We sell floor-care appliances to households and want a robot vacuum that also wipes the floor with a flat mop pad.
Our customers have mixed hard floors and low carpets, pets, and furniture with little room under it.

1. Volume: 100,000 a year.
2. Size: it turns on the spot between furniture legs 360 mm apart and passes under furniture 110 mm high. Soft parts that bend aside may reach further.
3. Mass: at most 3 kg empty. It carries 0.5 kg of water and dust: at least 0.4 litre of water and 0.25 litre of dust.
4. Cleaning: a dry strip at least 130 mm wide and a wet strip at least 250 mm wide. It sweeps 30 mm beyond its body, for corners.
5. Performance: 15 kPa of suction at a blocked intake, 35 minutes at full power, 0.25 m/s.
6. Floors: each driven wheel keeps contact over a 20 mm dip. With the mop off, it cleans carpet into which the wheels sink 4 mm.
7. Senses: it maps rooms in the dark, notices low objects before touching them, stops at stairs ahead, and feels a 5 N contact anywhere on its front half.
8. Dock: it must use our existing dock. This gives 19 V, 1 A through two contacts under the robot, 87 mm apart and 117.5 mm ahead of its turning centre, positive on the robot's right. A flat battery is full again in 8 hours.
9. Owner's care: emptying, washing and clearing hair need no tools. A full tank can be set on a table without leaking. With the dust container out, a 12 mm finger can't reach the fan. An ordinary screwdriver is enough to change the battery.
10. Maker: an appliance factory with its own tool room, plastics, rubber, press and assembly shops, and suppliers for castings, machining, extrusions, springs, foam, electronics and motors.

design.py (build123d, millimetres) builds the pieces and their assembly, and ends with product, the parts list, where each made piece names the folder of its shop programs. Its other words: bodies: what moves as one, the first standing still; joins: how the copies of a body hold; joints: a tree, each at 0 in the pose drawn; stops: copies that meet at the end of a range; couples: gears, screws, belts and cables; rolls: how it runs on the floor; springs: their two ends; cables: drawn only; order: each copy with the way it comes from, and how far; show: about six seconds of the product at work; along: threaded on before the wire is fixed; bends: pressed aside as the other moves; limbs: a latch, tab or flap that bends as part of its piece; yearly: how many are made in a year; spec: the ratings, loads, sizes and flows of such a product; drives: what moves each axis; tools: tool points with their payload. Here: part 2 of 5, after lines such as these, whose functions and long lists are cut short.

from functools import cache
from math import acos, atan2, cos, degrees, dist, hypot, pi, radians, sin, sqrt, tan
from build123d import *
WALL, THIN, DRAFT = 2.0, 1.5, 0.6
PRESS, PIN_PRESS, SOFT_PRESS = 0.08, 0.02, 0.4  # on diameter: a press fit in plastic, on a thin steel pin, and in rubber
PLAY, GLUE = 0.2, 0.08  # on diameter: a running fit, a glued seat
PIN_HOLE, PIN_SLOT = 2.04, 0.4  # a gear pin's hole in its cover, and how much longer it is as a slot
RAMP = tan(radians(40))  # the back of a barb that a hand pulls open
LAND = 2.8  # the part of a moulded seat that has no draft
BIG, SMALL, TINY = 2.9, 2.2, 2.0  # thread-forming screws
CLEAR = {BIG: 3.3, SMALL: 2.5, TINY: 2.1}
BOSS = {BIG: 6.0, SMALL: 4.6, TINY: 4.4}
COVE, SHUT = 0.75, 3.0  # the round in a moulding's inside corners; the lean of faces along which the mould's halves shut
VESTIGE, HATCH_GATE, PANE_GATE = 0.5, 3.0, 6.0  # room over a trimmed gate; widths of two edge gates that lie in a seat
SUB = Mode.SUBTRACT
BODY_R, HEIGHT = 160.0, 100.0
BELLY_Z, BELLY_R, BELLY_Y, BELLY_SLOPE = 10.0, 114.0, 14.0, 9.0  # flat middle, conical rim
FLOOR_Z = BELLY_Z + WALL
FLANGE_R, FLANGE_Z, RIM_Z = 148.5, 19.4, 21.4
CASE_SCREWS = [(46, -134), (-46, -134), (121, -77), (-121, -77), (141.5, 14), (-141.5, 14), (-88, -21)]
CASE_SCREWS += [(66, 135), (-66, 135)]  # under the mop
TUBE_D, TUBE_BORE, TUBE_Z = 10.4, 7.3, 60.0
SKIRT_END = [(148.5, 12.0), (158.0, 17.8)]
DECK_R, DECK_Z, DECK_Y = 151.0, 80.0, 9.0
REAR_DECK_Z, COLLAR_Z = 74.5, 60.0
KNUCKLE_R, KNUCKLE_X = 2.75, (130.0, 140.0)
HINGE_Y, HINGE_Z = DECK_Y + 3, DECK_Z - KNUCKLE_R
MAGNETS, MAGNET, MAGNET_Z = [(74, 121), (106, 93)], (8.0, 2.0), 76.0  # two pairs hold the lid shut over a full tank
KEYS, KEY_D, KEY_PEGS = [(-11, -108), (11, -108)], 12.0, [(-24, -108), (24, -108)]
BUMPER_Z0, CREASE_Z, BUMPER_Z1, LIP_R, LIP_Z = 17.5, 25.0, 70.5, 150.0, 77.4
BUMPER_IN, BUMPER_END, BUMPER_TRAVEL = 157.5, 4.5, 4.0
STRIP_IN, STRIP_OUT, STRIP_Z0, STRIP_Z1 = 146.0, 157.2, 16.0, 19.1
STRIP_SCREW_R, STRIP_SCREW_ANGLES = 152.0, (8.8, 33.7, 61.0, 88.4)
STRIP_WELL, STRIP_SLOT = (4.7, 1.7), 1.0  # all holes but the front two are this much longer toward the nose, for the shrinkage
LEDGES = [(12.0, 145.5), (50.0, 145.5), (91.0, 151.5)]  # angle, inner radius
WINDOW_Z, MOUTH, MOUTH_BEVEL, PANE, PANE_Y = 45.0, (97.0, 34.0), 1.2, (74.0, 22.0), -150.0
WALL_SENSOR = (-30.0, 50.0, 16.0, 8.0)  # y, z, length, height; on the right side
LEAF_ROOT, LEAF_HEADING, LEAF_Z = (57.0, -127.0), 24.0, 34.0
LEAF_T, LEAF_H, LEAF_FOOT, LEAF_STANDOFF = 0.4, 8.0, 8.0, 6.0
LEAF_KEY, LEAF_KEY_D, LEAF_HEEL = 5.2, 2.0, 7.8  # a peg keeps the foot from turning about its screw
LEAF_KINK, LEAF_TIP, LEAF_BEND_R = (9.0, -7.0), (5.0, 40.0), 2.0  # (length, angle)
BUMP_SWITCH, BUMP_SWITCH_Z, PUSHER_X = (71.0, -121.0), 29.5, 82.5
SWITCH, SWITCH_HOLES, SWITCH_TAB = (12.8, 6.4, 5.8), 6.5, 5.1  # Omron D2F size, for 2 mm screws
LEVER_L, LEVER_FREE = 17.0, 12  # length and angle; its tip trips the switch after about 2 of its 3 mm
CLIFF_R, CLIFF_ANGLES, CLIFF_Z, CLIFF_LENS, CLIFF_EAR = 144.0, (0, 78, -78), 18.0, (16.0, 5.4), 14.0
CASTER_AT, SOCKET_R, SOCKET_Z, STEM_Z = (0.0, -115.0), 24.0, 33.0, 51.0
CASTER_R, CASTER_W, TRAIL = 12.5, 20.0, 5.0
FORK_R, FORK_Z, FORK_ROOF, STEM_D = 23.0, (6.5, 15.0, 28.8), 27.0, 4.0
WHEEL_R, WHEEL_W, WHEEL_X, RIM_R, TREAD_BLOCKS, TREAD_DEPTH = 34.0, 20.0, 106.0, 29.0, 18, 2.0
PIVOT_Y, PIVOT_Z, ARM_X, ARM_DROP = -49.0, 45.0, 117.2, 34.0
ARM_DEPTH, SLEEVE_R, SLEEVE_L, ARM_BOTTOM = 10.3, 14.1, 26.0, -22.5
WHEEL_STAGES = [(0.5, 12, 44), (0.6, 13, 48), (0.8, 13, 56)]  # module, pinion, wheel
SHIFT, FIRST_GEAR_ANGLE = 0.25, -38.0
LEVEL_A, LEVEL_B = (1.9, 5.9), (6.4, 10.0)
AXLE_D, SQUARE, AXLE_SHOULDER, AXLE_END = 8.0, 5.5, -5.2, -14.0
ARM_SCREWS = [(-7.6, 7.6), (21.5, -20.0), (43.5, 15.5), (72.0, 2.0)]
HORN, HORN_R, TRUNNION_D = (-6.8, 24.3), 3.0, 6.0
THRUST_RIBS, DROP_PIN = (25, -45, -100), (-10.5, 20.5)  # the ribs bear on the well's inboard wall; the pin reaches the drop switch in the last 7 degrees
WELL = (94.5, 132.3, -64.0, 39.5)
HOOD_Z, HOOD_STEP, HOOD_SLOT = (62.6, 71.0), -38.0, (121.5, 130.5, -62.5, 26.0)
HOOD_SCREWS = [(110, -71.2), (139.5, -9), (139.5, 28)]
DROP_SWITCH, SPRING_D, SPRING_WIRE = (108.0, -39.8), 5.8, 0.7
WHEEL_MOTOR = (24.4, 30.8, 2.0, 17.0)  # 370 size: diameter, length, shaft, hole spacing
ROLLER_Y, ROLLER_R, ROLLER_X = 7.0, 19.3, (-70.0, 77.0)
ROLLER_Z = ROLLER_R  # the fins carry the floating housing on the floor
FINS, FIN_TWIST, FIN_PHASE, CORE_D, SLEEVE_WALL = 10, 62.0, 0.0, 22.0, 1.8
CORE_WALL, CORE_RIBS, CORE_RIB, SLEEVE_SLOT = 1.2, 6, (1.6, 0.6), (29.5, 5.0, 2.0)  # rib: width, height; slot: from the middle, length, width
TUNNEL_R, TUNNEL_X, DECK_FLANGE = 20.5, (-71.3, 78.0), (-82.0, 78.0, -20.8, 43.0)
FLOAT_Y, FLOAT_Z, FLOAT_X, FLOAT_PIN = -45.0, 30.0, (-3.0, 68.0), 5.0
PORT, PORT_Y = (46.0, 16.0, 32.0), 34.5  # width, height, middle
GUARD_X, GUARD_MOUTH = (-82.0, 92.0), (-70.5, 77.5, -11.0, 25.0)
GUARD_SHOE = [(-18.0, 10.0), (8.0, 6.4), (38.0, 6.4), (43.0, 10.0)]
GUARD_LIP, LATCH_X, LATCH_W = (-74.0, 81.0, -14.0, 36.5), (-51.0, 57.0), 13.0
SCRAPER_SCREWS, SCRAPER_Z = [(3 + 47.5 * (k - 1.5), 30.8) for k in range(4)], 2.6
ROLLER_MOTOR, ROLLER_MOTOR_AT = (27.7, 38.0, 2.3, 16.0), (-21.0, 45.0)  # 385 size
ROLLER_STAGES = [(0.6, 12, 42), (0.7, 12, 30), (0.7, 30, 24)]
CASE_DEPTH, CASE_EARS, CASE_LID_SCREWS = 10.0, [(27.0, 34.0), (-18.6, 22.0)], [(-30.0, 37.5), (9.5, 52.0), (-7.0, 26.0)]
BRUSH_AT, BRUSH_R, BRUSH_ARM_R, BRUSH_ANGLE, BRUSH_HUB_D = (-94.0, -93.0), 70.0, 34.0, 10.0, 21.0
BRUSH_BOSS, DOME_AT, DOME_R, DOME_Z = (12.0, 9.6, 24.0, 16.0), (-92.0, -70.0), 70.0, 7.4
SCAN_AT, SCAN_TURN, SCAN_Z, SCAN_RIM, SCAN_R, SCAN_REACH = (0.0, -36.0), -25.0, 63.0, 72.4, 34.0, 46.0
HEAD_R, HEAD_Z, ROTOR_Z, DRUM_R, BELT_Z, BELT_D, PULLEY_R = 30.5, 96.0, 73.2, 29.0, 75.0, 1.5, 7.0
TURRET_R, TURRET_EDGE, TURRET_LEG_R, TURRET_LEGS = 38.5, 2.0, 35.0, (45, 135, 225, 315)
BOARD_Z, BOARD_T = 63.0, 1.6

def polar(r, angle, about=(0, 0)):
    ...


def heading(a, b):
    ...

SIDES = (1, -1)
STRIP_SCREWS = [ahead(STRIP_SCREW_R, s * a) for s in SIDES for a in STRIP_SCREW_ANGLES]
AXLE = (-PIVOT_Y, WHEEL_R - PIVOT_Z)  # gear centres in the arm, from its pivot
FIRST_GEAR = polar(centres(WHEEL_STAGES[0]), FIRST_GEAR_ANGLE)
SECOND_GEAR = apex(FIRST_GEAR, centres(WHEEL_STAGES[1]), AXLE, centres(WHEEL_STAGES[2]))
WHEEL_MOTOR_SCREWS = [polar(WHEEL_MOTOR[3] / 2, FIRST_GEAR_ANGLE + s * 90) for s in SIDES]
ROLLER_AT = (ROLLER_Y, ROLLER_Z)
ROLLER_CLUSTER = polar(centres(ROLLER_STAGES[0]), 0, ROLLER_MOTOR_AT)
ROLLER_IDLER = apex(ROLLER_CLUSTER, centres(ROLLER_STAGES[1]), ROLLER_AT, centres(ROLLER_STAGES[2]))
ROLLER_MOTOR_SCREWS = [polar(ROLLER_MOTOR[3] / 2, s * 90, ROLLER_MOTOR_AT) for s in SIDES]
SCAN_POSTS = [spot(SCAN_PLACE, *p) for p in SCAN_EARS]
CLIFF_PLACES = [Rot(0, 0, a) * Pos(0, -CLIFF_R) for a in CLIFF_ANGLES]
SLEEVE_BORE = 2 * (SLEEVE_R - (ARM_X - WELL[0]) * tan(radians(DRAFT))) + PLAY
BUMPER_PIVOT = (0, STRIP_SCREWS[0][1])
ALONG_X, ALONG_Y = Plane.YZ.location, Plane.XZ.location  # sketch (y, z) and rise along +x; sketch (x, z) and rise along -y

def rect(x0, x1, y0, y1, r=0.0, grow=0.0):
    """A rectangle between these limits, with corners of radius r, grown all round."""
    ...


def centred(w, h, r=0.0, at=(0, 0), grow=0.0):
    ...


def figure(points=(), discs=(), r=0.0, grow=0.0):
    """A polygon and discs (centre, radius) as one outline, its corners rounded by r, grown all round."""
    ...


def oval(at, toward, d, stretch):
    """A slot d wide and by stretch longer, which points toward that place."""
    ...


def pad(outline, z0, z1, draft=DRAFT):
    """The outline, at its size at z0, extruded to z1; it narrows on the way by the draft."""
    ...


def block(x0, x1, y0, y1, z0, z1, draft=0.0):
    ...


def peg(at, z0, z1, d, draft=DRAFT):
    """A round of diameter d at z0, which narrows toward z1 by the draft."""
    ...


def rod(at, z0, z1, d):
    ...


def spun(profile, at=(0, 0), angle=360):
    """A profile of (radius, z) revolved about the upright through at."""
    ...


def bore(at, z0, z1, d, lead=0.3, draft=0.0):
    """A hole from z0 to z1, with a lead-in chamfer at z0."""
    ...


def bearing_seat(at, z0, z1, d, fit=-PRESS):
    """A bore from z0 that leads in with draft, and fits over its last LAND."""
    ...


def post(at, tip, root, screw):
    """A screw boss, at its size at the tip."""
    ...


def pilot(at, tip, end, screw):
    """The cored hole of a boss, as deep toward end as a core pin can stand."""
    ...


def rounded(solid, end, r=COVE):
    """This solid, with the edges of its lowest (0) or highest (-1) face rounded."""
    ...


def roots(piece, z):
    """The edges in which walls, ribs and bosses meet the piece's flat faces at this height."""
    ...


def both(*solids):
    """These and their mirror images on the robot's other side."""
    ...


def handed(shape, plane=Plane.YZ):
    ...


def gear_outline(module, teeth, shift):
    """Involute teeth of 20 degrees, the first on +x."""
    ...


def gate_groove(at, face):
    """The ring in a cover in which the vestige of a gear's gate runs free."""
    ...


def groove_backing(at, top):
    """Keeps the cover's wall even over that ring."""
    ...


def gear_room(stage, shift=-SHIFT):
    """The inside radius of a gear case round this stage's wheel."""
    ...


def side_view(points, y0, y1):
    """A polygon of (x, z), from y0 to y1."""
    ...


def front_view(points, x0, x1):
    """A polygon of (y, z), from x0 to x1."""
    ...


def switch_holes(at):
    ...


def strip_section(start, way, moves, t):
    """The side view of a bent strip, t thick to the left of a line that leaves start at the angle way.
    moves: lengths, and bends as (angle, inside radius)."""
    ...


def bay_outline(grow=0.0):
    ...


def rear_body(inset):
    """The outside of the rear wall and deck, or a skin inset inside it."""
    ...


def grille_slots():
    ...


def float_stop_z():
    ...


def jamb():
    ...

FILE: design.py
@cache
def make_top_shell():
    under, rear_under, step = DECK_Z - WALL, REAR_DECK_Z - 0.9 * WALL, SKIRT_END[0][0]
    ceiling = lambda p: under if p[1] < DECK_Y else rear_under
    with BuildPart() as shell:
        add(rear_body(0))
        add([rear_body(WALL), block(-step, step, 0, SKIRT_END[0][1] + 4, 0, rear_under, DRAFT / 10)], mode=SUB)
        add(grille_slots(), mode=SUB)
        # the decks and all that hangs from them
        add(spun([(0, under), (DECK_R, under), (DECK_R, DECK_Z - 0.8), (DECK_R - 0.8, DECK_Z), (0, DECK_Z)]) & block(-BODY_R, BODY_R, -BODY_R, DECK_Y, 0, HEIGHT))
        add([block(s * 100 - 0.6, s * 100 + 0.6, -104, DECK_Y - 1, under, under - 3) for s in SIDES] + [block(-66, 66, -124.6, -123.4, under, under - 3)])
        fillet(roots(shell, under), WALL / 4)
        riser = figure([(DECK_Y - 2 * WALL, under + 0.5), (DECK_Y, under + 0.5), (DECK_Y + 0.1, rear_under), (DECK_Y - 2 * WALL, rear_under)])
        riser = pad(riser, -step, step, 0).moved(ALONG_X) - rounded(block(-BODY_R, BODY_R, -BODY_R, DECK_Y - WALL, under, 0, -1), -1, WALL / 2)
        add([riser, block(-step, step, DECK_Y - 1, SKIRT_END[0][1] + 3, rear_under, REAR_DECK_Z)])
        add(front_view([(DECK_Y + 0.1, DECK_Z - 3.5), (DECK_Y + 1, DECK_Z), (DECK_Y - 1.1, DECK_Z)], -BODY_R, BODY_R), mode=SUB)  # room for the open lid
        add(pad(bay_outline(THIN + 0.3), rear_under + 0.5, COLLAR_Z))
        fillet(shell.edges(Select.NEW), WALL / 2)
        # the walls behind the bumper's ends
        add(both(*(block(step - 1.0, step + 0.1, y0, y1, z0, z1 + 0.5, -DRAFT) for y0, y1, z0, z1 in ((-8, DECK_Y - 1.5, CREASE_Z + 0.6, under), (3, SKIRT_END[0][1] + 1.5, RIM_Z + 0.2, rear_under))), jamb()))
        knuckle = figure([(DECK_Y - 1, REAR_DECK_Z - 1), (HINGE_Y + KNUCKLE_R, REAR_DECK_Z - 1), (HINGE_Y + KNUCKLE_R, HINGE_Z), (HINGE_Y, DECK_Z), (DECK_Y - 1, DECK_Z)], [((HINGE_Y, HINGE_Z), KNUCKLE_R)])
        add(both(pad(knuckle, *KNUCKLE_X, 0).moved(ALONG_X)))
        add([post(p, TUBE_Z, ceiling(p) + 0.5, BIG) for p in CASE_SCREWS] + [post(p, SCAN_RIM, under, SMALL) for p in SCAN_POSTS] + [rod(p, under, under - 3, 3) for p in KEY_PEGS])
        add(block(TUNNEL_X[1] + 0.3, TUNNEL_X[1] + 2.3, ROLLER_CLUSTER[0] - 7, ROLLER_CLUSTER[0] + 3, under, float_stop_z(), DRAFT))  # stops the roller housing
        add([peg(p, REAR_DECK_Z, MAGNET_Z, MAGNET[0] + 2.8) for p in MAGNETS])
        add([bore(p, MAGNET_Z, MAGNET_Z - MAGNET[1], MAGNET[0] + 2 * GLUE) for p in MAGNETS], mode=SUB)
        add([pad(bay_outline(), REAR_DECK_Z, COLLAR_Z), rod(SCAN_AT, under - 1, DECK_Z, 2 * HEAD_R + 2), *(rod(p, under, DECK_Z, KEY_D + 0.4) for p in KEYS)], mode=SUB)
        add([pilot(p, TUBE_Z, ceiling(p), BIG) for p in CASE_SCREWS] + [pilot(p, SCAN_RIM, under + 0.5, SMALL) for p in SCAN_POSTS], mode=SUB)
        add([rod(polar(TURRET_LEG_R, a, SCAN_AT), under, DECK_Z, CLEAR[BIG]) for a in TURRET_LEGS], mode=SUB)
        add(both(bore((HINGE_Y, HINGE_Z), KNUCKLE_X[1], KNUCKLE_X[0] + 0.9, 2 - PIN_PRESS).moved(ALONG_X)), mode=SUB)
    return shell.part


def finger_notch(reach):
    return block(-20, 20, DECK_R - 6, reach, DECK_Z - 2.4, REAR_DECK_Z, -SHUT)


@cache
def make_lid():
    r, z0, ear = DECK_R, REAR_DECK_Z, (KNUCKLE_X[1] + 0.3, 149.5)
    with BuildPart() as lid:
        with BuildSketch(Plane.XZ):
            Polygon((0, DECK_Z - 1.8), (r - 1.9, DECK_Z - 1.8), (r - 1.8, z0), (r, z0), (r - 0.1, DECK_Z - 0.8), (r - 0.9, DECK_Z), (0, DECK_Z), align=None)
        revolve(revolution_arc=180)
        add(block(-BODY_R, BODY_R, -1, HINGE_Y, 0, HEIGHT), mode=SUB)
        nose = rod((HINGE_Y, HINGE_Z), -ear[1], ear[1], 2 * KNUCKLE_R).moved(ALONG_X)
        add([nose & block(-ear[1], ear[1], 0, HINGE_Y, DECK_Z - 1.8, DECK_Z), *both(rod((HINGE_Y, HINGE_Z), *ear, 2 * KNUCKLE_R).moved(ALONG_X), block(*ear, HINGE_Y, HINGE_Y + KNUCKLE_R, HINGE_Z, DECK_Z - 1))])
        add([block(x - 0.6, x + 0.6, 22, 92 - abs(x) / 2 + 38, DECK_Z - 1, DECK_Z - 3.6) for x in (70, 100)])
        add([peg(p, DECK_Z - 1.8, MAGNET_Z + PLAY, MAGNET[0] + 2.6) for p in MAGNETS])
        add([bore(p, MAGNET_Z + PLAY, DECK_Z - 1.8, MAGNET[0] + 2 * GLUE) for p in MAGNETS], mode=SUB)
        add(both(block(KNUCKLE_X[0] - 0.3, ear[0], 0, HINGE_Y + KNUCKLE_R + 1.5, 0, HEIGHT), rod((HINGE_Y, HINGE_Z), ear[0], BODY_R, 2 + PLAY).moved(ALONG_X)), mode=SUB)
        add(finger_notch(r + 1), mode=SUB)
    return lid.part


@cache
def make_turret_cap():
    r, z0 = TURRET_R, HEIGHT - 6
    with BuildPart() as cap:
        with BuildSketch(Plane.XZ) as section:
            Polygon((0, HEIGHT - 1.8), (r - 1.9, HEIGHT - 1.8), (r - 1.8, z0), (r, z0), (r - 0.1, HEIGHT), (0, HEIGHT), align=None)
            fillet(section.vertices().group_by(Axis.Y)[-1].sort_by(Axis.X)[-1], TURRET_EDGE)
        revolve()
        fillet(roots(cap, HEIGHT - 1.8), WALL / 2)
        add([post(polar(TURRET_LEG_R, a), DECK_Z, HEIGHT - 1.5, BIG) for a in TURRET_LEGS])
        add([pilot(polar(TURRET_LEG_R, a), DECK_Z, DECK_Z + 12, BIG) for a in TURRET_LEGS], mode=SUB)
    return cap.part


KEY_STEM_Z = BOARD_Z + BOARD_T + 5.3


@cache
def make_keypad():  # start and home keys
    under = DECK_Z - WALL
    with BuildPart() as keypad:
        with BuildSketch(Plane.XY.offset(under - 1)):
            with Locations((0, KEYS[0][1])):
                SlotOverall(dist(*KEY_PEGS) + 12, KEY_D + 10)
        extrude(amount=1)
        add([peg(p, under - 1, under - 3, 6) for p in KEY_PEGS])
        add([rod(p, under, under - 3, 3 - SOFT_PRESS) for p in KEY_PEGS], mode=SUB)
        add([spun([(0, under), (KEY_D / 2, under), (KEY_D / 2, DECK_Z), (KEY_D / 2 - 0.6, DECK_Z + 0.5), (0, DECK_Z + 0.5)], p) for p in KEYS])
        add([peg(p, under - 1, KEY_STEM_Z, 4.5, 2) for p in KEYS])
    return keypad.part


# ---- Bumper
def recess(grow=0.0, depth=0.0):
    """The funnel of the front window."""
    sections = [(centred(*MOUTH, 4.5, (0, WINDOW_Z), grow), BODY_R + 1), (centred(*PANE, 3, (0, WINDOW_Z), grow + 0.7), -PANE_Y - depth)]
    return Solid.make_loft([s.faces()[0].outer_wire().moved(ALONG_Y * Pos(0, 0, y)) for s, y in sections], True)


def pane_seat():
    """The window's seat, with a notch under the brow that clears its gate."""
    return centred(*PANE, 3, (0, WINDOW_Z), 0.1) + centred(PANE_GATE + 2, 2 * VESTIGE, at=(0, WINDOW_Z + PANE[1] / 2))


def mouth_bevel():
    """The bevelled rim of the funnel, which follows the bumper's round."""
    skin = peg((0, 0), CREASE_Z, BUMPER_Z1, 2 * BODY_R + 2) - peg((0, 0), CREASE_Z, BUMPER_Z1, 2 * BODY_R - 1.2)
    return recess(MOUTH_BEVEL) & skin


def bumper_section():
    lean = (BUMPER_Z1 - CREASE_Z) * tan(radians(DRAFT))
    outside = [(BODY_R - 1.3, BUMPER_Z0), (BODY_R, CREASE_Z), (BODY_R - lean, BUMPER_Z1), (LIP_R + 2.6, LIP_Z), (LIP_R, LIP_Z)]
    inside = [(LIP_R, LIP_Z - 1.7), (LIP_R + 1.7, LIP_Z - 1.8), (BUMPER_IN, BUMPER_Z1 - 1), (BUMPER_IN, CREASE_Z), (BUMPER_IN + 0.1, BUMPER_Z0)]
    return outside, inside


def bumper_face(section, y):
    """A section across the bumper; the two creases under its shoulder are rounded."""
    points = [(r, y, z) for r, z in section]
    face = Face(Wire.make_polygon(points))
    return face.fillet_2d(WALL, [face.vertices().sort_by_distance(p)[0] for p in points[-4:-2]])


def wall_window(grow=0.0):
    y, z, length, height = WALL_SENSOR
    return centred(length, height, 2, (y, z), grow)


@cache
def make_bumper():
    outside, inside = bumper_section()
    with BuildPart() as bumper:
        eased = [(r + 0.1, z) for r, z in outside[-1:] + inside[:-1]]  # the straight ends open toward the slide
        root, tip = bumper_face(outside + inside, 0), bumper_face(outside[:-1] + eased + [(eased[-1][0] + 0.1, BUMPER_Z0)], BUMPER_END)
        add([Solid.revolve(root, 180, Axis.Z).moved(Rot(0, 0, 180)), *both(Solid.make_loft([root.outer_wire(), tip.outer_wire()], True))])
        within = peg((0, 0), BUMPER_Z0, BUMPER_Z1, 2 * BUMPER_IN + 1, 0).moved(Rot(0, 0, 90))
        add(recess(1.8, 3.0) & within)
        add(both(pad(figure([(0, -14), (LIP_R + 1.4, -14), (LIP_R + 1.7, 10), (0, 10)]), BUMPER_Z1, HEIGHT, 0)), mode=SUB)  # room for the ends to swing in
        # bosses of the strip, ledges that ride on the chassis, and the ribs that press the switches
        add([post(p, STRIP_Z1, CREASE_Z, SMALL) for p in STRIP_SCREWS])
        add([block(-0.8, 0.8, -BUMPER_IN - 0.5, -STRIP_SCREW_R - 1.5, CREASE_Z, STRIP_Z1, DRAFT).moved(Rot(0, 0, s * a)) for s in SIDES for a in STRIP_SCREW_ANGLES])
        add([block(-1, 1, -BUMPER_IN - 0.5, -r, CREASE_Z, RIM_Z, DRAFT).moved(Rot(0, 0, s * a)) for s in SIDES for a, r in LEDGES])
        pusher = centred(2.2, SWITCH[2], at=(PUSHER_X, BUMP_SWITCH_Z + SWITCH[2] / 2))
        add(both(pad(pusher, BODY_R - 15, -pusher_y()).moved(ALONG_Y) & within))
        add([recess(), pad(pane_seat(), -PANE_Y, -PANE_Y - THIN, 0).moved(ALONG_Y), pad(centred(*PANE, 3, (0, WINDOW_Z), -1.5), -PANE_Y, -PANE_Y - 5, 0).moved(ALONG_Y)], mode=SUB)
        add([mouth_bevel(), pad(wall_window(0.05), -BODY_R, -LIP_R, 0).moved(ALONG_X)] + [pilot(p, STRIP_Z1, CREASE_Z, SMALL) for p in STRIP_SCREWS], mode=SUB)
    return bumper.part


def pusher_y():
    """The ribs stand 0.2 off the free levers' tips."""
    return BUMP_SWITCH[1] - SWITCH[1] / 2 - 0.9 - LEVER_L * sin(radians(LEVER_FREE))


def strip_hole(at, d):
    """Round at the two front screws, which locate the strip; at the others a slot that points at the nose."""
    return figure(discs=[(at, d / 2)]) if abs(at[0]) <= STRIP_SCREWS[0][0] + PLAY else oval(at, BUMPER_PIVOT, d, STRIP_SLOT)


@cache
def make_bumper_strip():
    with BuildPart() as strip:
        with BuildSketch(Plane.XY.offset(STRIP_Z0)):
            Circle(STRIP_OUT)
            Circle(STRIP_IN, mode=SUB)
            add(rect(-BODY_R, BODY_R, BUMPER_END, BODY_R), mode=SUB)
            for s in SIDES:
                add(figure([(s * (STRIP_IN - 1), BUMPER_END - 5), (s * (STRIP_IN + 3), BUMPER_END), (s * (STRIP_IN - 1), BUMPER_END)]), mode=SUB)
            for place, angle in zip(CLIFF_PLACES, CLIFF_ANGLES):  # room for the cliff sensors and the side brush, over the whole travel
                with Locations(Pos(0, -BUMPER_TRAVEL / 2) * place):
                    RectangleRounded(CLIFF_LENS[0] + 6 + (BUMPER_TRAVEL if angle else 0), CLIFF_LENS[1] + 5.6 + BUMPER_TRAVEL, 3, mode=SUB)
            with Locations((BRUSH_AT[0], BRUSH_AT[1] - BUMPER_TRAVEL / 2)):
                Circle(BRUSH_BOSS[0] + 4.5, mode=SUB)
        extrude(amount=STRIP_Z1 - STRIP_Z0 - 0.2)
        add([pad(strip_hole(p, BOSS[SMALL]), STRIP_Z0, STRIP_Z1, 0) for p in STRIP_SCREWS])
        chamfer(strip.faces().sort_by(Axis.Z)[0].edges().sort_by(SortBy.LENGTH)[-1], 0.8)
        add([pad(strip_hole(p, d), STRIP_Z0, z, 0) for p in STRIP_SCREWS for d, z in ((STRIP_WELL[0], STRIP_Z0 + STRIP_WELL[1]), (CLEAR[SMALL], STRIP_Z1))], mode=SUB)
    return strip.part


@cache
def make_front_window():
    with BuildPart() as pane:
        with BuildSketch():
            RectangleRounded(*PANE, 3)
        extrude(amount=THIN)
    return pane.part


def leaf_moves():
    """From the root to the tip, which just reaches the bumper's wall."""
    start = (-LEAF_FOOT / 2, -LEAF_STANDOFF)
    world = lambda p: polar(hypot(*p), heading((0, 0), p) + LEAF_HEADING, LEAF_ROOT)
    kink, length = polar(LEAF_FOOT + LEAF_KINK[0], 0, start), 30.0
    while hypot(*world(polar(length + 1.6, LEAF_KINK[1], kink))) < BUMPER_IN + 0.1:
        length += 0.1
    return start, [LEAF_FOOT + LEAF_KINK[0], (LEAF_KINK[1], LEAF_BEND_R), round(length, 1), (LEAF_TIP[1], LEAF_BEND_R), LEAF_TIP[0]]


LEAF_NECK = 0.6
LEAF_RISE = LEAF_BEND_R + LEAF_T + LEAF_NECK


@cache
def make_leaf_spring_left():
    start, moves = leaf_moves()
    with BuildPart() as leaf:
        add(pad(strip_section(start, 0, moves, LEAF_T), LEAF_RISE, LEAF_RISE + LEAF_H, 0))
        foot = strip_section((-LEAF_STANDOFF, LEAF_RISE), -90, [LEAF_NECK, (90, LEAF_BEND_R), LEAF_STANDOFF + LEAF_HEEL - LEAF_BEND_R - LEAF_T], LEAF_T)
        add(pad(foot, -LEAF_FOOT / 2, LEAF_FOOT / 2, 0).moved(ALONG_X))
        add([rod((0, 0), -1, 1, CLEAR[BIG]), rod((0, LEAF_KEY), -1, 1, LEAF_KEY_D + 0.1)], mode=SUB)
    return leaf.part


def make_leaf_spring_right():
    return handed(make_leaf_spring_left())


# ---- Drive wheels. The arm's pieces are sketched in (y, z) from the pivot, and rise outboard.
def arm_outline(grow=0.0):
    rooms = [((0, 0), SLEEVE_R + 0.2 - THIN), (FIRST_GEAR, gear_room(WHEEL_STAGES[0])), (SECOND_GEAR, gear_room(WHEEL_STAGES[1])), (AXLE, gear_room(WHEEL_STAGES[2]))]
    with BuildSketch() as sketch:
        for at, r in rooms:
            with Locations(at):
                Circle(r + THIN + grow)
        add(rect(ARM_NOSE[0] - 2, 30, ARM_BOTTOM - 0.2, -4, 2, grow))
        if grow > -1:
            with Locations(*ARM_SCREWS[2:]):
                Circle(BOSS[SMALL] / 2 + 0.6 + grow)
    return sketch.sketch


# the nose of the arm meets the well's front wall when the wheel has dropped
ARM_NOSE_V = ARM_BOTTOM + 1.8
ARM_NOSE = ((WELL[2] - 0.2 + 2 - PIVOT_Y - ARM_NOSE_V * sin(radians(ARM_DROP))) / cos(radians(ARM_DROP)), ARM_NOSE_V)
BEARING_688, BEARING_684, BEARING_6804 = (8, 16, 5, 10.6, 12.4), (4, 9, 4, 5.6, 7.0), (20, 32, 7, 23.8, 27.0)  # bore, outside, width, the rings' facing diameters
INNER_SEAT, OUTER_SEAT = THIN - BEARING_688[2], LEVEL_B[0]


def arm_sleeve():
    """The motor's sleeve, with the round at its root."""
    with BuildPart() as sleeve:
        add([rod((0, 0), 0, THIN, 2 * (SLEEVE_R + WALL)), peg((0, 0), 0, -SLEEVE_L, 2 * SLEEVE_R)])
        fillet(roots(sleeve, 0), COVE)
    return sleeve.part


@cache
def make_wheel_arm_left():
    motor_d, _, _, _ = WHEEL_MOTOR
    nose = ARM_NOSE[0] - 1.7
    with BuildPart() as arm:
        add(pad(arm_outline(), ARM_DEPTH, 0))
        add(pad(figure([(HORN[0] - 5, 8), (HORN[0] + 9, 11), (HORN[0] + HORN_R, HORN[1]), (HORN[0] - HORN_R, HORN[1])], [(HORN, HORN_R)]), ARM_DEPTH - 2.4, ARM_DEPTH, 0))
        add([rod(DROP_PIN, ARM_DEPTH - 2.4, ARM_DEPTH, 5.2), peg(DROP_PIN, ARM_DEPTH - 2.4, -0.7, 4)])
        add(rounded(pad(arm_outline(-THIN), ARM_DEPTH, THIN), 0), mode=SUB)
        add(peg(AXLE, 0, INNER_SEAT - 1.2, BEARING_688[1] + 3.4))
        fillet(roots(arm, 0), COVE)
        add([block(SLEEVE_R - 1, SLEEVE_R + 2.2, -1, 1, 0, WELL[0] - 0.05 - ARM_X, DRAFT).moved(Rot(0, 0, a)) for a in THRUST_RIBS])
        add([post(p, ARM_DEPTH, 1, SMALL) & pad(arm_outline(-0.3), 0, ARM_DEPTH, 0) for p in ARM_SCREWS] + [rod(p, 1, LEVEL_A[0] - 0.1, 5) for p in (FIRST_GEAR, SECOND_GEAR)])
        add(arm_sleeve() & pad(arm_outline(), ARM_DEPTH, -SLEEVE_L))
        fender = figure([(nose, -11), (nose, ARM_BOTTOM + 1.5), (nose + 1.4, ARM_BOTTOM + 0.1), (14, ARM_BOTTOM + 0.1), (14, ARM_BOTTOM + 2.1), (nose + 2, ARM_BOTTOM + 2.1), (nose + 2, -11)])
        add(pad(fender, 0, WELL[0] + 1.8 - ARM_X))
        add([rounded(peg((0, 0), 0, -SLEEVE_L, motor_d + 0.2, -DRAFT), -1), rod((0, 0), 0, THIN, 6.6), bearing_seat(AXLE, THIN, INNER_SEAT, BEARING_688[1]), rod(AXLE, INNER_SEAT, -6, BEARING_688[4] + 0.6)], mode=SUB)
        add([rod(p, 0, THIN, 3.3) for p in WHEEL_MOTOR_SCREWS] + [rod(p, 0, LEVEL_A[0], 2 - PIN_PRESS) for p in (FIRST_GEAR, SECOND_GEAR)], mode=SUB)
        add([pilot(p, ARM_DEPTH, THIN, SMALL) for p in ARM_SCREWS] + [rod(HORN, 0, ARM_DEPTH, 2.4)], mode=SUB)
    return arm.part


@cache
def make_arm_cover_left():
    top, shoulder = ARM_DEPTH + THIN, WELL[1] - ARM_X
    with BuildPart() as cover:
        add(pad(arm_outline(), ARM_DEPTH, top, 0))
        add([peg((0, 0), top, shoulder, 9), rod((0, 0), shoulder, shoulder + LAND, TRUNNION_D), *(rod(p, top, top + 1.6, 5) for p in (FIRST_GEAR, SECOND_GEAR))])
        add(spun([(0, top), (8, top), (4.2, top + 2), (0, top + 2)]))  # spreads the trunnion's load
        add(groove_backing(SECOND_GEAR, top))
        add(gate_groove(SECOND_GEAR, ARM_DEPTH), mode=SUB)
        add([rod(AXLE, top, OUTER_SEAT + BEARING_688[2] + 1.6, BEARING_688[1] + 3.2), peg(AXLE, ARM_DEPTH, OUTER_SEAT + 0.2, BEARING_688[1] + 3.2)])
        add([bearing_seat(AXLE, OUTER_SEAT + 0.2, OUTER_SEAT + BEARING_688[2], BEARING_688[1]), rod(AXLE, OUTER_SEAT, OUTER_SEAT + BEARING_688[2] + 0.5, BEARING_688[4] + 0.6)], mode=SUB)
        add([bore(p, ARM_DEPTH, top + 0.5, PIN_HOLE) for p in (FIRST_GEAR, SECOND_GEAR)] + [rod(p, ARM_DEPTH, top, CLEAR[SMALL]) for p in ARM_SCREWS], mode=SUB)
        add([peg((0, 0), ARM_DEPTH, shoulder - THIN, 5.6), peg((0, 0), ARM_DEPTH, shoulder + LAND, 2.8)], mode=SUB)
    return cover.part


def make_wheel_arm_right():
    return handed(make_wheel_arm_left(), Plane.XY)


def make_arm_cover_right():
    return handed(make_arm_cover_left(), Plane.XY)


def flatted(d, grow=0.0):
    """A motor shaft with its flat."""
    with BuildSketch() as sketch:
        Circle(d / 2 + grow)
        add(rect(0.35 * d + grow, d, -d, d), mode=SUB)
    return sketch.sketch


def motor_pinion(stage, shaft, z0, z1):
    with BuildPart() as pinion:
        extrude(gear_outline(stage[0], stage[1], SHIFT).moved(Pos(0, 0, z0)), amount=z1 - z0)
        add(pad(flatted(shaft, -PIN_PRESS / 2), z0, z1, 0), mode=SUB)
    return pinion.part


def cluster_gear(stage, following, wheel, pinion):
    """The wheel of one stage and the pinion of the next, each between two heights, on a 2 mm pin."""
    with BuildPart() as gear:
        extrude(gear_outline(stage[0], stage[2], -SHIFT).moved(Pos(0, 0, wheel[0])), amount=wheel[1] - wheel[0])
        extrude(gear_outline(following[0], following[1], SHIFT).moved(Pos(0, 0, pinion[0])), amount=pinion[1] - pinion[0])
        Hole(1 + PLAY / 2)
    return gear.part


def make_wheel_pinion():
    return motor_pinion(WHEEL_STAGES[0], WHEEL_MOTOR[2], LEVEL_A[0], LEVEL_B[1])  # shut in between motor and cover


def make_first_wheel_gear():
    return cluster_gear(*WHEEL_STAGES[:2], LEVEL_A, (LEVEL_A[1], LEVEL_B[1] + 0.1))


def make_second_wheel_gear():
    return cluster_gear(*WHEEL_STAGES[1:], (LEVEL_B[0], LEVEL_B[1] + 0.1), (LEVEL_A[0], LEVEL_B[0]))


@cache
def make_axle_gear():
    module, _, teeth = WHEEL_STAGES[2]
    end = OUTER_SEAT + BEARING_688[2]
    with BuildPart() as gear:
        extrude(gear_outline(module, teeth, -SHIFT).moved(Pos(0, 0, LEVEL_A[0])), amount=LEVEL_A[1] - LEVEL_A[0])
        add([spun([(6, z), (18.5, z), (18.3, z + way), (6.2, z + way)]) for z, way in ((LEVEL_A[0], 1), (LEVEL_A[1], -1))], mode=SUB)
        r = (AXLE_D + PRESS) / 2
        add(spun([(0, AXLE_SHOULDER), (r - 0.3, AXLE_SHOULDER), (r, AXLE_SHOULDER + 0.5), (r, THIN), (5, THIN), (5, OUTER_SEAT), (r, OUTER_SEAT), (r, end - 0.4), (r - 0.3, end), (0, end)]))
        add(pad(centred(SQUARE, SQUARE, 0.6), AXLE_SHOULDER, AXLE_END))
        add([pilot((0, 0), AXLE_END, AXLE_SHOULDER + 2, BIG), peg((0, 0), end, AXLE_SHOULDER + 2, 4.4)], mode=SUB)
    return gear.part


HUB_FACE = WHEEL_X - ARM_X  # the wheel's middle, measured like the arm


@cache
def make_wheel_hub():
    z0, z1 = HUB_FACE - WHEEL_W / 2 + 0.3, HUB_FACE + WHEEL_W / 2 - 0.3
    with BuildPart() as hub:
        with BuildSketch(Plane.XZ):
            Polygon((CLEAR[BIG] / 2, AXLE_END - 1.7), (3.6, AXLE_END - 1.7), (3.8, z0), (RIM_R - 0.2, z0), (RIM_R, z1), (RIM_R - 1.7, z1), (RIM_R - 2.1, z0 + 1.8), (5.7, z0 + 1.8),
                    (5.3, AXLE_SHOULDER), (CLEAR[BIG] / 2, AXLE_SHOULDER), align=None)
        revolve()
        fillet(roots(hub, z0 + 1.8), COVE)
        add([block(5, RIM_R - 1.5, -0.65, 0.65, z0 + 1, HUB_FACE + 2, DRAFT).moved(Rot(0, 0, a)) for a in range(0, 360, 60)])
        add(pad(centred(SQUARE + 0.1, SQUARE + 0.1, 0.5), AXLE_SHOULDER, AXLE_END - 0.2), mode=SUB)
    return hub.part


@cache
def make_tyre():
    z0, z1 = HUB_FACE - WHEEL_W / 2, HUB_FACE + WHEEL_W / 2
    pitch = 360 / TREAD_BLOCKS
    gap = figure([polar(r, a * pitch) for r, a in ((WHEEL_R - TREAD_DEPTH, -0.22), (WHEEL_R + 1, -0.28), (WHEEL_R + 1, 0.28), (WHEEL_R - TREAD_DEPTH, 0.22))])
    with BuildPart() as tyre:
        with BuildSketch(Plane.XZ):
            Polygon((RIM_R - 0.2, z0 + 0.3), (WHEEL_R - 1, z0), (WHEEL_R - 0.15, z0 + 0.8), (WHEEL_R, HUB_FACE), (WHEEL_R - 0.15, z1 - 0.8), (WHEEL_R - 1, z1), (RIM_R, z1 - 0.3), align=None)
        revolve()
        for z, end, shift in ((z0, HUB_FACE - 0.4, 0), (z1, HUB_FACE + 0.4, 0.5)):
            notch = pad(gap, z, end)
            add([notch.moved(Rot(0, 0, (k + shift) * pitch)) for k in range(TREAD_BLOCKS)], mode=SUB)
    return tyre.part


DROP_Z = HOOD_Z[0] + 1.6
SPRING_X = ARM_X + ARM_DEPTH - 1.2
SPRING_ENDS = [(PIVOT_Y + HORN[0] + HORN_R, PIVOT_Z + HORN[1]), (HOOD_SLOT[3], PIVOT_Z + HORN[1])]
SPRING_L = dist(*SPRING_ENDS)

def hood_body(grow, drop):
    """The wheel housing from outside, or its room."""
    x0, x1, y0, y1 = WELL
    slope = (PIVOT_Z - BELLY_Z) * tan(radians(DRAFT))
    g = grow + (slope if grow < THIN else -slope)
    x, y = DROP_SWITCH[0] + SWITCH[0] / 2 + 0.5 + drop, DROP_SWITCH[1] + SWITCH[1] + 3.4 + drop
    shelf = figure([(0, -BODY_R), (BODY_R, -BODY_R), (BODY_R, HOOD_STEP + drop), (x, HOOD_STEP + drop), (x, y), (0, y)])
    return pad(rect(x0, x1, y0, y1, 3, g), PIVOT_Z, HOOD_Z[1] - drop) - pad(shelf, HOOD_Z[0] - drop, HEIGHT, -DRAFT)


def hood_ear(x, y):
    """An ear with two gussets, between its screw and the housing's wall."""
    reach, way = (x - WELL[1], 180) if x > WELL[1] else (WELL[2] - y, 90)
    top, half = PIVOT_Z + WALL, 4.7
    ear = pad(rect(-3.5, reach, -half, half, 2), PIVOT_Z, top, 0)
    slope = side_view([(-1.5, top - 1), (-1.5, top), (reach - 1, top + 7), (reach, top + 7), (reach, top - 1)], -half, half)
    gussets = [slope & block(-2, reach, s * (half - 1.5), s * half, top, top + 8, DRAFT) for s in SIDES]
    return (ear + gussets).moved(Pos(x, y) * Rot(0, 0, way))


@cache
def make_wheel_housing_left():
    x0, x1, y0, y1 = WELL
    pin_y, boss_z = PIVOT_Y + DROP_PIN[0], DROP_Z - 5.5
    with BuildPart() as housing:
        add([hood_body(WALL, 0), *(hood_ear(*p) for p in HOOD_SCREWS), block(x1, x1 + 2.6, PIVOT_Y - 6, PIVOT_Y + 6, PIVOT_Z, PIVOT_Z + 6, DRAFT)])
        add(hood_body(0, 1.6), mode=SUB)
        add([post(p, DROP_Z, HOOD_Z[0] - 0.5, TINY) for p in switch_holes(DROP_SWITCH)] + [peg(p, HOOD_Z[0] - 1, boss_z, BOSS[TINY] + 0.2) for p in switch_holes(DROP_SWITCH)])
        # a beam beside the slot, the stop on which the arm's gear case bears when the robot stands, and a pad for the spring's hook
        beam = lambda a, b, z: block(ARM_X + 0.4, ARM_X + 3.5, a, b, HOOD_Z[1] - 1, z, DRAFT)
        add([beam(HOOD_STEP + 1, y1 + 0.7, HOOD_Z[1] - 5.5), beam(-1.2, 8, WHEEL_R + gear_room(WHEEL_STAGES[2]) + THIN - 0.08), peg((SPRING_X, HOOD_SLOT[3] + 2), HOOD_Z[1] - 1, HOOD_Z[1] - 3.2, 9)])
        add([pad(rect(*HOOD_SLOT, 1), HOOD_Z[0] - 2, HEIGHT, 0), pad(rect(ARM_X - 1.4, HOOD_SLOT[0] + 2, pin_y - 3, pin_y + 3, 1), HOOD_Z[0] - 2, HEIGHT, 0), rod((SPRING_X, HOOD_SLOT[3] + 3), HOOD_Z[0], HEIGHT, 2.4)], mode=SUB)
        add([rod((PIVOT_Y, PIVOT_Z), x0 - 4, x0 + 1, SLEEVE_BORE).moved(ALONG_X), rod((PIVOT_Y, PIVOT_Z), x1 - 1, x1 + 4, TRUNNION_D + PLAY).moved(ALONG_X)], mode=SUB)
        add([rod(p, PIVOT_Z, PIVOT_Z + WALL, CLEAR[BIG]) for p in HOOD_SCREWS] + [pilot(p, DROP_Z, boss_z + 0.8, TINY) for p in switch_holes(DROP_SWITCH)], mode=SUB)
    return housing.part


def make_wheel_housing_right():
    return handed(make_wheel_housing_left())


def make_wheel_spring():
    with BuildPart() as spring:
        with BuildSketch():
            Circle(SPRING_D / 2)
            Circle(SPRING_D / 2 - SPRING_WIRE, mode=SUB)
        extrude(amount=SPRING_L)
    return spring.part


# ---- Caster, about its swivel
def caster_pocket(grow=0.0):
    return centred(CASTER_W + 1, 2 * CASTER_R + 1.4, 8, (0, -TRAIL), grow)


def fork_body(inset=0.0):
    z0, z1, z2 = FORK_Z
    with BuildPart() as body:
        with BuildSketch(Plane.XZ):
            with BuildLine():
                ThreePointArc((16.5 - inset / 2, z0 + inset), (20.6 - inset * 0.8, z0 + 3.6 + inset * 0.6), (FORK_R - 0.2 - inset, z1))
                Polyline((FORK_R - 0.2 - inset, z1), (FORK_R - inset, z2), (0, z2), (0, z0 + inset), (16.5 - inset / 2, z0 + inset))
            make_face()
        revolve()
    return body.part


FORK_CHEEK, STEM_HEAD = 13.5, (7.0, 1.2)


def fork_scallop(grow=0.0):
    """The round hollow beside the pin's end."""
    r, z = 8 + grow, CASTER_R - 4
    hollow = figure([(-TRAIL - r - 0.2, 0), (-TRAIL + r + 0.2, 0), (-TRAIL + r, z), (-TRAIL - r, z)], [((-TRAIL, z), r)])
    return pad(hollow, 0, FORK_R + 3, 0).moved(ALONG_X) & block(FORK_CHEEK - 1.5 * grow, BODY_R, -BODY_R, BODY_R, FORK_Z[0], FORK_ROOF, DRAFT)


@cache
def make_caster_fork():
    z0, _, z2 = FORK_Z
    with BuildPart() as fork:
        add(fork_body() - fork_body(1.4))
        add([pad(caster_pocket(1.4), z0, z2) & fork_body(0.7), *both(fork_scallop(1.5) & fork_body(0.7))])
        add(spun([(0, z2), (4.5, z2), (4.4, SOCKET_Z - 1), (3.3, SOCKET_Z), (0, SOCKET_Z)]))  # a narrow thrust face lets it swivel lightly
        add([pad(caster_pocket(), z0, FORK_ROOF), *both(fork_scallop()), bore((0, 0), FORK_ROOF, SOCKET_Z, STEM_D - PRESS)], mode=SUB)
        add(rod((-TRAIL, CASTER_R), -FORK_CHEEK - 1, FORK_CHEEK + 1, 3 - PRESS).moved(ALONG_X), mode=SUB)
    return fork.part


@cache
def make_caster_half():
    """One of the two shells of the barrel, which are welded at the crown."""
    half, end, bore_r = CASTER_W / 2, 8.4, 1.5 + PLAY / 2
    with BuildPart() as shell:
        with BuildSketch(Plane.XZ):
            with BuildLine():
                TangentArc((CASTER_R, 0), (end, half - 0.6), tangent=(-0.02, 1))
                Polyline((end, half - 0.6), (3.4, half - 0.6), (3.2, half), (bore_r, half), (bore_r, half - LAND), (bore_r + 0.2, 0), (3.2, 0), (3.4, half - 2.2), (end - 0.9, half - 2.2))
                TangentArc((CASTER_R - 1.7, 0), (end - 0.9, half - 2.2), tangent=(-0.02, 1))
                Line((CASTER_R - 1.7, 0), (CASTER_R, 0))
            make_face()
        revolve()
        # a tongue on one half of the rim, and its groove on the other, locate the weld
        add(spun([(CASTER_R - 1.7, 0), (CASTER_R - 0.95, 0), (CASTER_R - 1.0, -0.8), (CASTER_R - 1.7, -0.8)], angle=170).moved(Rot(0, 0, -85)))
        add(spun([(CASTER_R - 2.2, 0), (CASTER_R - 0.9, 0), (CASTER_R - 0.95, 0.9), (CASTER_R - 2.2, 0.9)], angle=180).moved(Rot(0, 0, 90)), mode=SUB)
    return shell.part


CLIP_GROOVE, STEM_END = (3.2, STEM_Z + 0.2, 0.65), STEM_Z + 2.6


@cache
def make_caster_stem():
    (d, z, w), (head_d, head_h), r = CLIP_GROOVE, STEM_HEAD, STEM_D / 2
    with BuildPart() as stem:
        with BuildSketch(Plane.XZ):
            Polygon((0, FORK_ROOF - head_h), (head_d / 2 - 0.3, FORK_ROOF - head_h), (head_d / 2, FORK_ROOF - head_h + 0.3), (head_d / 2, FORK_ROOF), (r, FORK_ROOF), (r, z), (d / 2, z), (d / 2, z + w), (r, z + w),
                    (r, STEM_END - 0.4), (r - 0.4, STEM_END), (0, STEM_END), align=None)
        revolve()
    return stem.part


# ---- Roller module
CAP_R, CAP_X = 6.6, (-80.0, -72.0)


def arch(r, z0=FLOOR_Z, lean=1.0):
    """An arch over the roller's axis, with drafted legs down to z0."""
    foot = r / cos(radians(lean)) + (ROLLER_Z - z0) * tan(radians(lean))
    a, b = polar(r, lean, ROLLER_AT), polar(r, 180 - lean, ROLLER_AT)
    left, right = (ROLLER_Y - foot, z0), (ROLLER_Y + foot, z0)
    return Face(Wire([Edge.make_line(left, right), Edge.make_line(right, a), Edge.make_three_point_arc(a, polar(r, 90, ROLLER_AT), b), Edge.make_line(b, left)]))


def tunnel(grow):
    """The room of the roller and of its end cap, grown all round."""
    x0, x1 = TUNNEL_X
    drum = pad(arch(TUNNEL_R + grow), x0 - 1 - grow, x1, 0).moved(ALONG_X) & block(x0 - grow, x1 + 1, -40, 50, FLOOR_Z, HEIGHT, DRAFT)
    nook = pad(arch(CAP_R + 0.1 + grow), CAP_X[0] - 1 - grow, x0 + 1, 0).moved(ALONG_X) & block(CAP_X[0] - 0.2 - grow, 0, -40, 50, FLOOR_Z, HEIGHT, DRAFT)
    return drum + nook


def port(grow, y0, y1, draft):
    return pad(centred(*PORT[:2], 3, (0, PORT[2]), grow), -y0, -y1, draft).moved(ALONG_Y)


def latch_y():
    """Inner face and facing of the guard's front and rear latches."""
    return ((GUARD_SHOE[0][0] + 1.7, -1), (GUARD_SHOE[-1][0] - 4.4, 1))


@cache
def make_roller_housing():
    x0, x1, y0, y1 = DECK_FLANGE
    top = FLOOR_Z + 1.8
    arm = figure([(-14, FLOOR_Z + 0.5), (y0, FLOOR_Z + 0.5), (FLOAT_Y, FLOAT_Z - 4), (FLOAT_Y, FLOAT_Z + 4), (-26, 28), (-12, 27)], [((FLOAT_Y, FLOAT_Z), 4)])
    with BuildPart() as housing:
        add([pad(figure([(x0, y0 + 3), (x0 + 6, y0), (x1, y0), (x1, y1), (x0, y1)]), FLOOR_Z, top, 0), tunnel(1.7)])
        fillet(roots(housing, top).filter_by(lambda e: (e @ 0.5).X > x0 + 1), COVE)
        add(port(1.9, ROLLER_Y, PORT_Y, DRAFT))
        for k, x in enumerate(FLOAT_X):
            add([pad(arm, x - 2, x + 2, 0).moved(ALONG_X) & block(x - 1.35, x + 1.35, -60, 0, FLOOR_Z, HEIGHT - 50, DRAFT),
                 rod((FLOAT_Y, FLOAT_Z), x, x + (2 * k - 1) * 5.5, FLOAT_PIN).moved(ALONG_X)])
        for y, z in CASE_EARS:
            r = BOSS[SMALL] / 2
            add(pad(figure([(y - r, z), (y - r - 0.3, top - 0.5), (y + r + 0.3, top - 0.5), (y + r, z)], [((y, z), r)]), x1 - 7, x1, 0).moved(ALONG_X))
        add([block(x - LATCH_W / 2 - 0.3, x + LATCH_W / 2 + 0.3, y + way * 1.45, y + way * 3.3, top, LATCH_TOP, DRAFT) for x in LATCH_X for y, way in latch_y()])  # ledges of the guard's latches
        add([tunnel(0), port(0, PORT_Y, ROLLER_Y + 4, DRAFT)] + [pilot(p, x1, x1 - 6, SMALL).moved(ALONG_X) for p in CASE_EARS], mode=SUB)
        add([block(x - LATCH_W / 2 - 0.3, x + LATCH_W / 2 + 0.3, y - way * 0.9, y + way * 1.45, FLOOR_Z, top + COVE) for x in LATCH_X for y, way in latch_y()], mode=SUB)
    return housing.part


def case_outline(grow=0.0):
    rooms = [(ROLLER_MOTOR_AT, 11.2), (ROLLER_CLUSTER, gear_room(ROLLER_STAGES[0])), (ROLLER_IDLER, gear_room(ROLLER_STAGES[1])), (ROLLER_AT, gear_room(ROLLER_STAGES[2], SHIFT) - 0.3)]
    lugs = [(p, BOSS[SMALL] / 2 + 0.5 + grow) for p in CASE_LID_SCREWS] if grow > -1 else []
    return figure(discs=[(at, r + THIN + grow) for at, r in rooms] + lugs, r=0 if lugs else COVE)


ROLLER_LEVELS = [(1.8, 5.6), (6.0, 9.7)]


@cache
def make_roller_gear_case():  # sketched in (y, z); its floor closes the tunnel
    with BuildPart() as case:
        add([pad(arch(TUNNEL_R + 1.7), 0, THIN, 0), *(rod(p, 0, THIN, 7.6) for p in CASE_EARS), pad(case_outline(), 0, CASE_DEPTH)])
        add(rounded(pad(case_outline(-THIN), CASE_DEPTH, THIN), 0), mode=SUB)
        add([post(p, CASE_DEPTH, 1, SMALL) for p in CASE_LID_SCREWS] + [rod(p, 1, ROLLER_LEVELS[0][0] - 0.1, 5) for p in (ROLLER_CLUSTER, ROLLER_IDLER)])
        add([rod(ROLLER_MOTOR_AT, 0, THIN, 10.2), rod(ROLLER_AT, 0, THIN, AXLE_D + PLAY), *(rod(p, 0, THIN, 2.8) for p in ROLLER_MOTOR_SCREWS), *(rod(p, 0, THIN, CLEAR[SMALL]) for p in CASE_EARS)], mode=SUB)
        add([rod(p, 0, 3, 2 - PIN_PRESS) for p in (ROLLER_CLUSTER, ROLLER_IDLER)] + [pilot(p, CASE_DEPTH, THIN, SMALL) for p in CASE_LID_SCREWS], mode=SUB)
    return case.part


@cache
def make_roller_gear_cover():
    seat, top = ROLLER_LEVELS[1][0], CASE_DEPTH + THIN
    with BuildPart() as cover:
        add(pad(case_outline(-0.1), CASE_DEPTH, top, 0))
        add([rod(ROLLER_AT, top, seat + BEARING_688[2] + 1.3, BEARING_688[1] + 2.8), peg(ROLLER_AT, CASE_DEPTH, seat + 0.2, BEARING_688[1] + 2.8), *(rod(p, top, top + 1.6, 5) for p in (ROLLER_CLUSTER, ROLLER_IDLER))])
        add(peg(polar(6, heading(ROLLER_CLUSTER, ROLLER_IDLER), ROLLER_IDLER), CASE_DEPTH, ROLLER_LEVELS[0][1] + 0.1, 2.2))  # keeps the idler in its track, outside its gate
        add(groove_backing(ROLLER_CLUSTER, top))
        add(gate_groove(ROLLER_CLUSTER, CASE_DEPTH), mode=SUB)
        add([bearing_seat(ROLLER_AT, seat + 0.2, seat + BEARING_688[2], BEARING_688[1]), rod(ROLLER_AT, seat, seat + BEARING_688[2] + 0.3, BEARING_688[4] + 0.6)], mode=SUB)
        # the cluster gear's pin locates the cover; the idler's only clocks it, in a slot that points at the other
        slot = oval(ROLLER_IDLER, ROLLER_CLUSTER, PIN_HOLE, PIN_SLOT)
        add([bore(ROLLER_CLUSTER, CASE_DEPTH, top + 0.6, PIN_HOLE), pad(slot, CASE_DEPTH, top + 0.6, 0), pad(slot, CASE_DEPTH + 0.3, CASE_DEPTH, -45)], mode=SUB)
        add([rod(p, CASE_DEPTH, top, CLEAR[SMALL]) for p in CASE_LID_SCREWS], mode=SUB)
    return cover.part


def make_roller_pinion():
    return motor_pinion(ROLLER_STAGES[0], ROLLER_MOTOR[2], ROLLER_LEVELS[0][0], CASE_DEPTH - VESTIGE)  # shut in between motor and cover


def make_roller_cluster_gear():
    return cluster_gear(*ROLLER_STAGES[:2], ROLLER_LEVELS[1], (ROLLER_LEVELS[0][0], ROLLER_LEVELS[1][0]))


def make_roller_idler():
    module, _, teeth = ROLLER_STAGES[1]
    z0, z1 = ROLLER_LEVELS[0]
    with BuildPart() as gear:
        extrude(gear_outline(module, teeth, -SHIFT).moved(Pos(0, 0, z0)), amount=z1 - z0)
        Hole(1 + PLAY / 2)
    return gear.part


DRIVE_SQUARE_END, SOCKET_MOUTH = -6.0, 2.8


@cache
def make_roller_drive_gear():
    module, _, teeth = ROLLER_STAGES[2]
    (z0, z1), seat, r = ROLLER_LEVELS[0], ROLLER_LEVELS[1][0], (AXLE_D + PRESS) / 2
    end = seat + BEARING_688[2]
    with BuildPart() as gear:
        extrude(gear_outline(module, teeth, SHIFT).moved(Pos(0, 0, z0)), amount=z1 - z0)
        add(spun([(0, -0.3), (AXLE_D / 2, -0.3), (AXLE_D / 2, z0), (5, z0), (5, seat), (r, seat), (r, end - 0.4), (r - 0.3, end), (0, end)]))
        add(pad(centred(SQUARE, SQUARE, 0.6), -0.3, DRIVE_SQUARE_END))
        add([peg((0, 0), end, -0.3, 4.6), rod((0, 0), 0, DRIVE_SQUARE_END + THIN, 2.4)], mode=SUB)
    return gear.part


ROLLER_L, PLUG_FLANGE, PLUG_BEVEL = ROLLER_X[1] - ROLLER_X[0], 2.0, 0.75
TUBE_L, CORE_BORE = ROLLER_L - 2 * PLUG_FLANGE, CORE_D - 2 * CORE_WALL


def core_outline():
    """The extruded core from outside; its ribs key the sleeve."""
    with BuildSketch() as sketch:
        Circle(CORE_D / 2)
        with PolarLocations(CORE_D / 2, CORE_RIBS):
            Rectangle(2 * CORE_RIB[1], CORE_RIB[0])
    return sketch.sketch


def make_roller_tube():
    with BuildPart() as tube:
        with BuildSketch():
            add(core_outline())
            Circle(CORE_BORE / 2, mode=SUB)
        extrude(amount=TUBE_L / 2, both=True)
    return tube.part


@cache
def make_roller_sleeve():
    """Silicone fins that run in a V. The two slots are left by the pins that centre the core in the mould."""
    r, pitch, half = CORE_D / 2 + SLEEVE_WALL, 360 / FINS, TUBE_L / 2
    twist_at = lambda z: FIN_TWIST * (hypot(z, 6) - 6) / (hypot(half, 6) - 6)
    slot_z, slot_l, slot_w = SLEEVE_SLOT

    def star(z):
        twist, edges = twist_at(z), []
        at = lambda radius, a: (*polar(radius, a + twist), z)
        for a in (k * pitch for k in range(FINS)):
            edges += [Edge.make_line(at(ROLLER_R, a - 1.4), at(ROLLER_R, a + 1.4)), Edge.make_line(at(ROLLER_R, a + 1.4), at(r + 1.2, a + 4.5)),
                      Edge.make_three_point_arc(at(r + 1.2, a + 4.5), at(r, a + pitch / 2), at(r + 1.2, a + pitch - 4.5)), Edge.make_line(at(r + 1.2, a + pitch - 4.5), at(ROLLER_R, a + pitch - 1.4))]
        return Wire(edges)

    with BuildPart() as sleeve:
        add(Solid.make_loft([star(half * (k / 6 - 1)) for k in range(13)]))
        add(pad(core_outline(), -half - 1, half + 1, 0), mode=SUB)
        add([block(CORE_D / 2 - 1, r + 1, -slot_w / 2, slot_w / 2, s * slot_z - slot_l / 2, s * slot_z + slot_l / 2).moved(Rot(0, 0, twist_at(slot_z) - 3.5 * pitch)) for s in SIDES], mode=SUB)
    return sleeve.part


def roller_plug():
    """A cup that is glued into the tube; its outer face is z = 0."""
    r = (CORE_BORE - GLUE) / 2
    return spun([(0, 0), (7, 0), (CORE_D / 2 + 1.5, PLUG_BEVEL), (CORE_D / 2 + 1.5, PLUG_FLANGE), (r, PLUG_FLANGE), (r - 0.06, 7.5), (r - 0.5, 8.5), (r - 1.5, 8.5), (r - 1.7, PLUG_FLANGE), (0, PLUG_FLANGE)])


def make_roller_drive_plug():
    """Its socket flares, so that the roller tilts down at the idle end and comes off the square without a tool."""
    with BuildPart() as plug:
        add([roller_plug(), pad(centred(SQUARE + 3.8, SQUARE + 3.8, 1.5), 1, 8.5)])
        socket = centred(SQUARE + PLAY, SQUARE + PLAY, 0.5)
        add([pad(socket, SOCKET_MOUTH, 0, -12), pad(socket, SOCKET_MOUTH, 7)], mode=SUB)
    return plug.part


IDLE_SEAT = 2.6


def make_roller_idle_plug():
    with BuildPart() as plug:
        r, end = (BEARING_684[0] + PRESS) / 2, -IDLE_SEAT - BEARING_684[2]
        add([roller_plug(), spun([(0, 0), (2.7, 0), (2.6, -IDLE_SEAT), (r, -IDLE_SEAT), (r, end + 0.3), (r - 0.3, end), (0, end)])])
        add(peg((0, 0), PLUG_FLANGE, -IDLE_SEAT + 1, 2.6), mode=SUB)
    return plug.part


def make_roller_end_cap():  # sketched in (y, z); holds the idle bearing
    seat = ROLLER_X[0] - IDLE_SEAT - BEARING_684[2]
    with BuildPart() as cap:
        add(pad(arch(CAP_R), CAP_X[1], CAP_X[0]))
        add([bearing_seat(ROLLER_AT, CAP_X[1], seat, BEARING_684[1]), rod(ROLLER_AT, seat, CAP_X[0] + THIN, BEARING_684[4] + 0.4)], mode=SUB)
    return cap.part


def shoe(rise, x0, x1):
    """The guard's side view, from a skin rise above its underside."""
    (ya, za), (yb, zb), (yc, zc), (yd, zd) = GUARD_SHOE
    return pad(figure([(ya - 1, za + rise + 0.14), (yb, zb + rise), (yc - rise / 3, zc + rise), (yd + 1, zd + rise * 1.25 + 0.7), (yd + 1, 30), (ya - 1, 30)]), x0, x1, 0).moved(ALONG_X)


def guard_outline(grow=0.0):
    return rect(*GUARD_X, GUARD_SHOE[0][0], GUARD_SHOE[-1][0], 2, grow)


SCRAPER_T, CLAMP_Y = 1.0, (25.0, 36.5)
LATCH_TOP, BARB = FLOOR_Z + 11, 0.8


def latch_flanks(x):
    """The room between the leaning sides of the two latches at x."""
    return block(x - LATCH_W / 2, x + LATCH_W / 2, -BODY_R, BODY_R, GUARD_SHOE[1][1], LATCH_TOP + 4, SHUT)


def latch_windows():
    """The room under the barbs' ramps, and the slots in the rim that free the latches."""
    side = [(1.1, 0), (1.3, LATCH_TOP - 0.25 * RAMP), (2.4, LATCH_TOP + 0.85 * RAMP), (6, LATCH_TOP + 0.85 * RAMP), (7.3, 0)]
    under = [front_view([(y + way * u, z) for u, z in side], -BODY_R, BODY_R) & latch_flanks(x) for x in LATCH_X for y, way in latch_y()]
    return under + [block(x - LATCH_W / 2 - 1.1, x + LATCH_W / 2 + 1.1, y + way * 1.2, y + way * 7.4, GUARD_SHOE[1][1], FLOOR_Z, SHUT) for x in LATCH_X for y, way in latch_y()]


@cache
def make_roller_guard():
    x0, x1 = GUARD_X
    rail = GUARD_SHOE[1][1]
    with BuildPart() as guard:
        add(shoe(0, x0 - 1, x1 + 1) & pad(guard_outline(), FLOOR_Z, 0))
        add(shoe(-1.8, x0, x1) & pad(rect(*GUARD_LIP, 1), FLOOR_Z, 0))
        add([shoe(1.2, x0, x1) & pad(guard_outline(-THIN), FLOOR_Z, 0), pad(rect(*GUARD_MOUTH, 0.8), 0, FLOOR_Z), block(GUARD_MOUTH[0] - 1.7, GUARD_MOUTH[1] + 1.7, CLAMP_Y[0] - 1, CLAMP_Y[1] + 1, 0, rail)], mode=SUB)
        add([post(p, FLOOR_Z, rail + 1, SMALL) for p in SCRAPER_SCREWS] + [block(x0 + 1, CAP_X[1] - 0.5, ROLLER_Y - 0.8, ROLLER_Y + 0.8, rail + 1, FLOOR_Z, DRAFT)])
        add(block(GUARD_MOUTH[0], GUARD_MOUTH[1], ROLLER_Y + TUNNEL_R, ROLLER_Y + TUNNEL_R + THIN, rail + 1, FLOOR_Z, DRAFT))  # leads the dirt from the scraper into the tunnel
        for (y, way), root in zip(latch_y(), (BELLY_Z + 0.4, rail + 1.2)):
            hook = figure([(y + way * u, z) for u, z in ((-0.15, root), (1.3 + BARB, root + 0.9), (1.3 + BARB, LATCH_TOP + 1), (1.0, LATCH_TOP + 3.2), (0.1, LATCH_TOP + 3.2))])
            add([pad(hook, x0, x1, 0).moved(ALONG_X) & latch_flanks(x) for x in LATCH_X])
        thumb = figure([(CLAMP_Y[1] + u, rail + v) for u, v in ((1.0, 0.6), (1.2, -1.6), (2.9, -1.6), (3.1, 1.6), (2.2, 1.6))], r=0.3)  # the tabs by which the rear latches are opened
        add([pad(thumb, x - LATCH_W / 2, x + LATCH_W / 2, 0).moved(ALONG_X) for x in LATCH_X])
        add(latch_windows() + [pilot(p, rail, FLOOR_Z, SMALL) for p in SCRAPER_SCREWS], mode=SUB)
    return guard.part
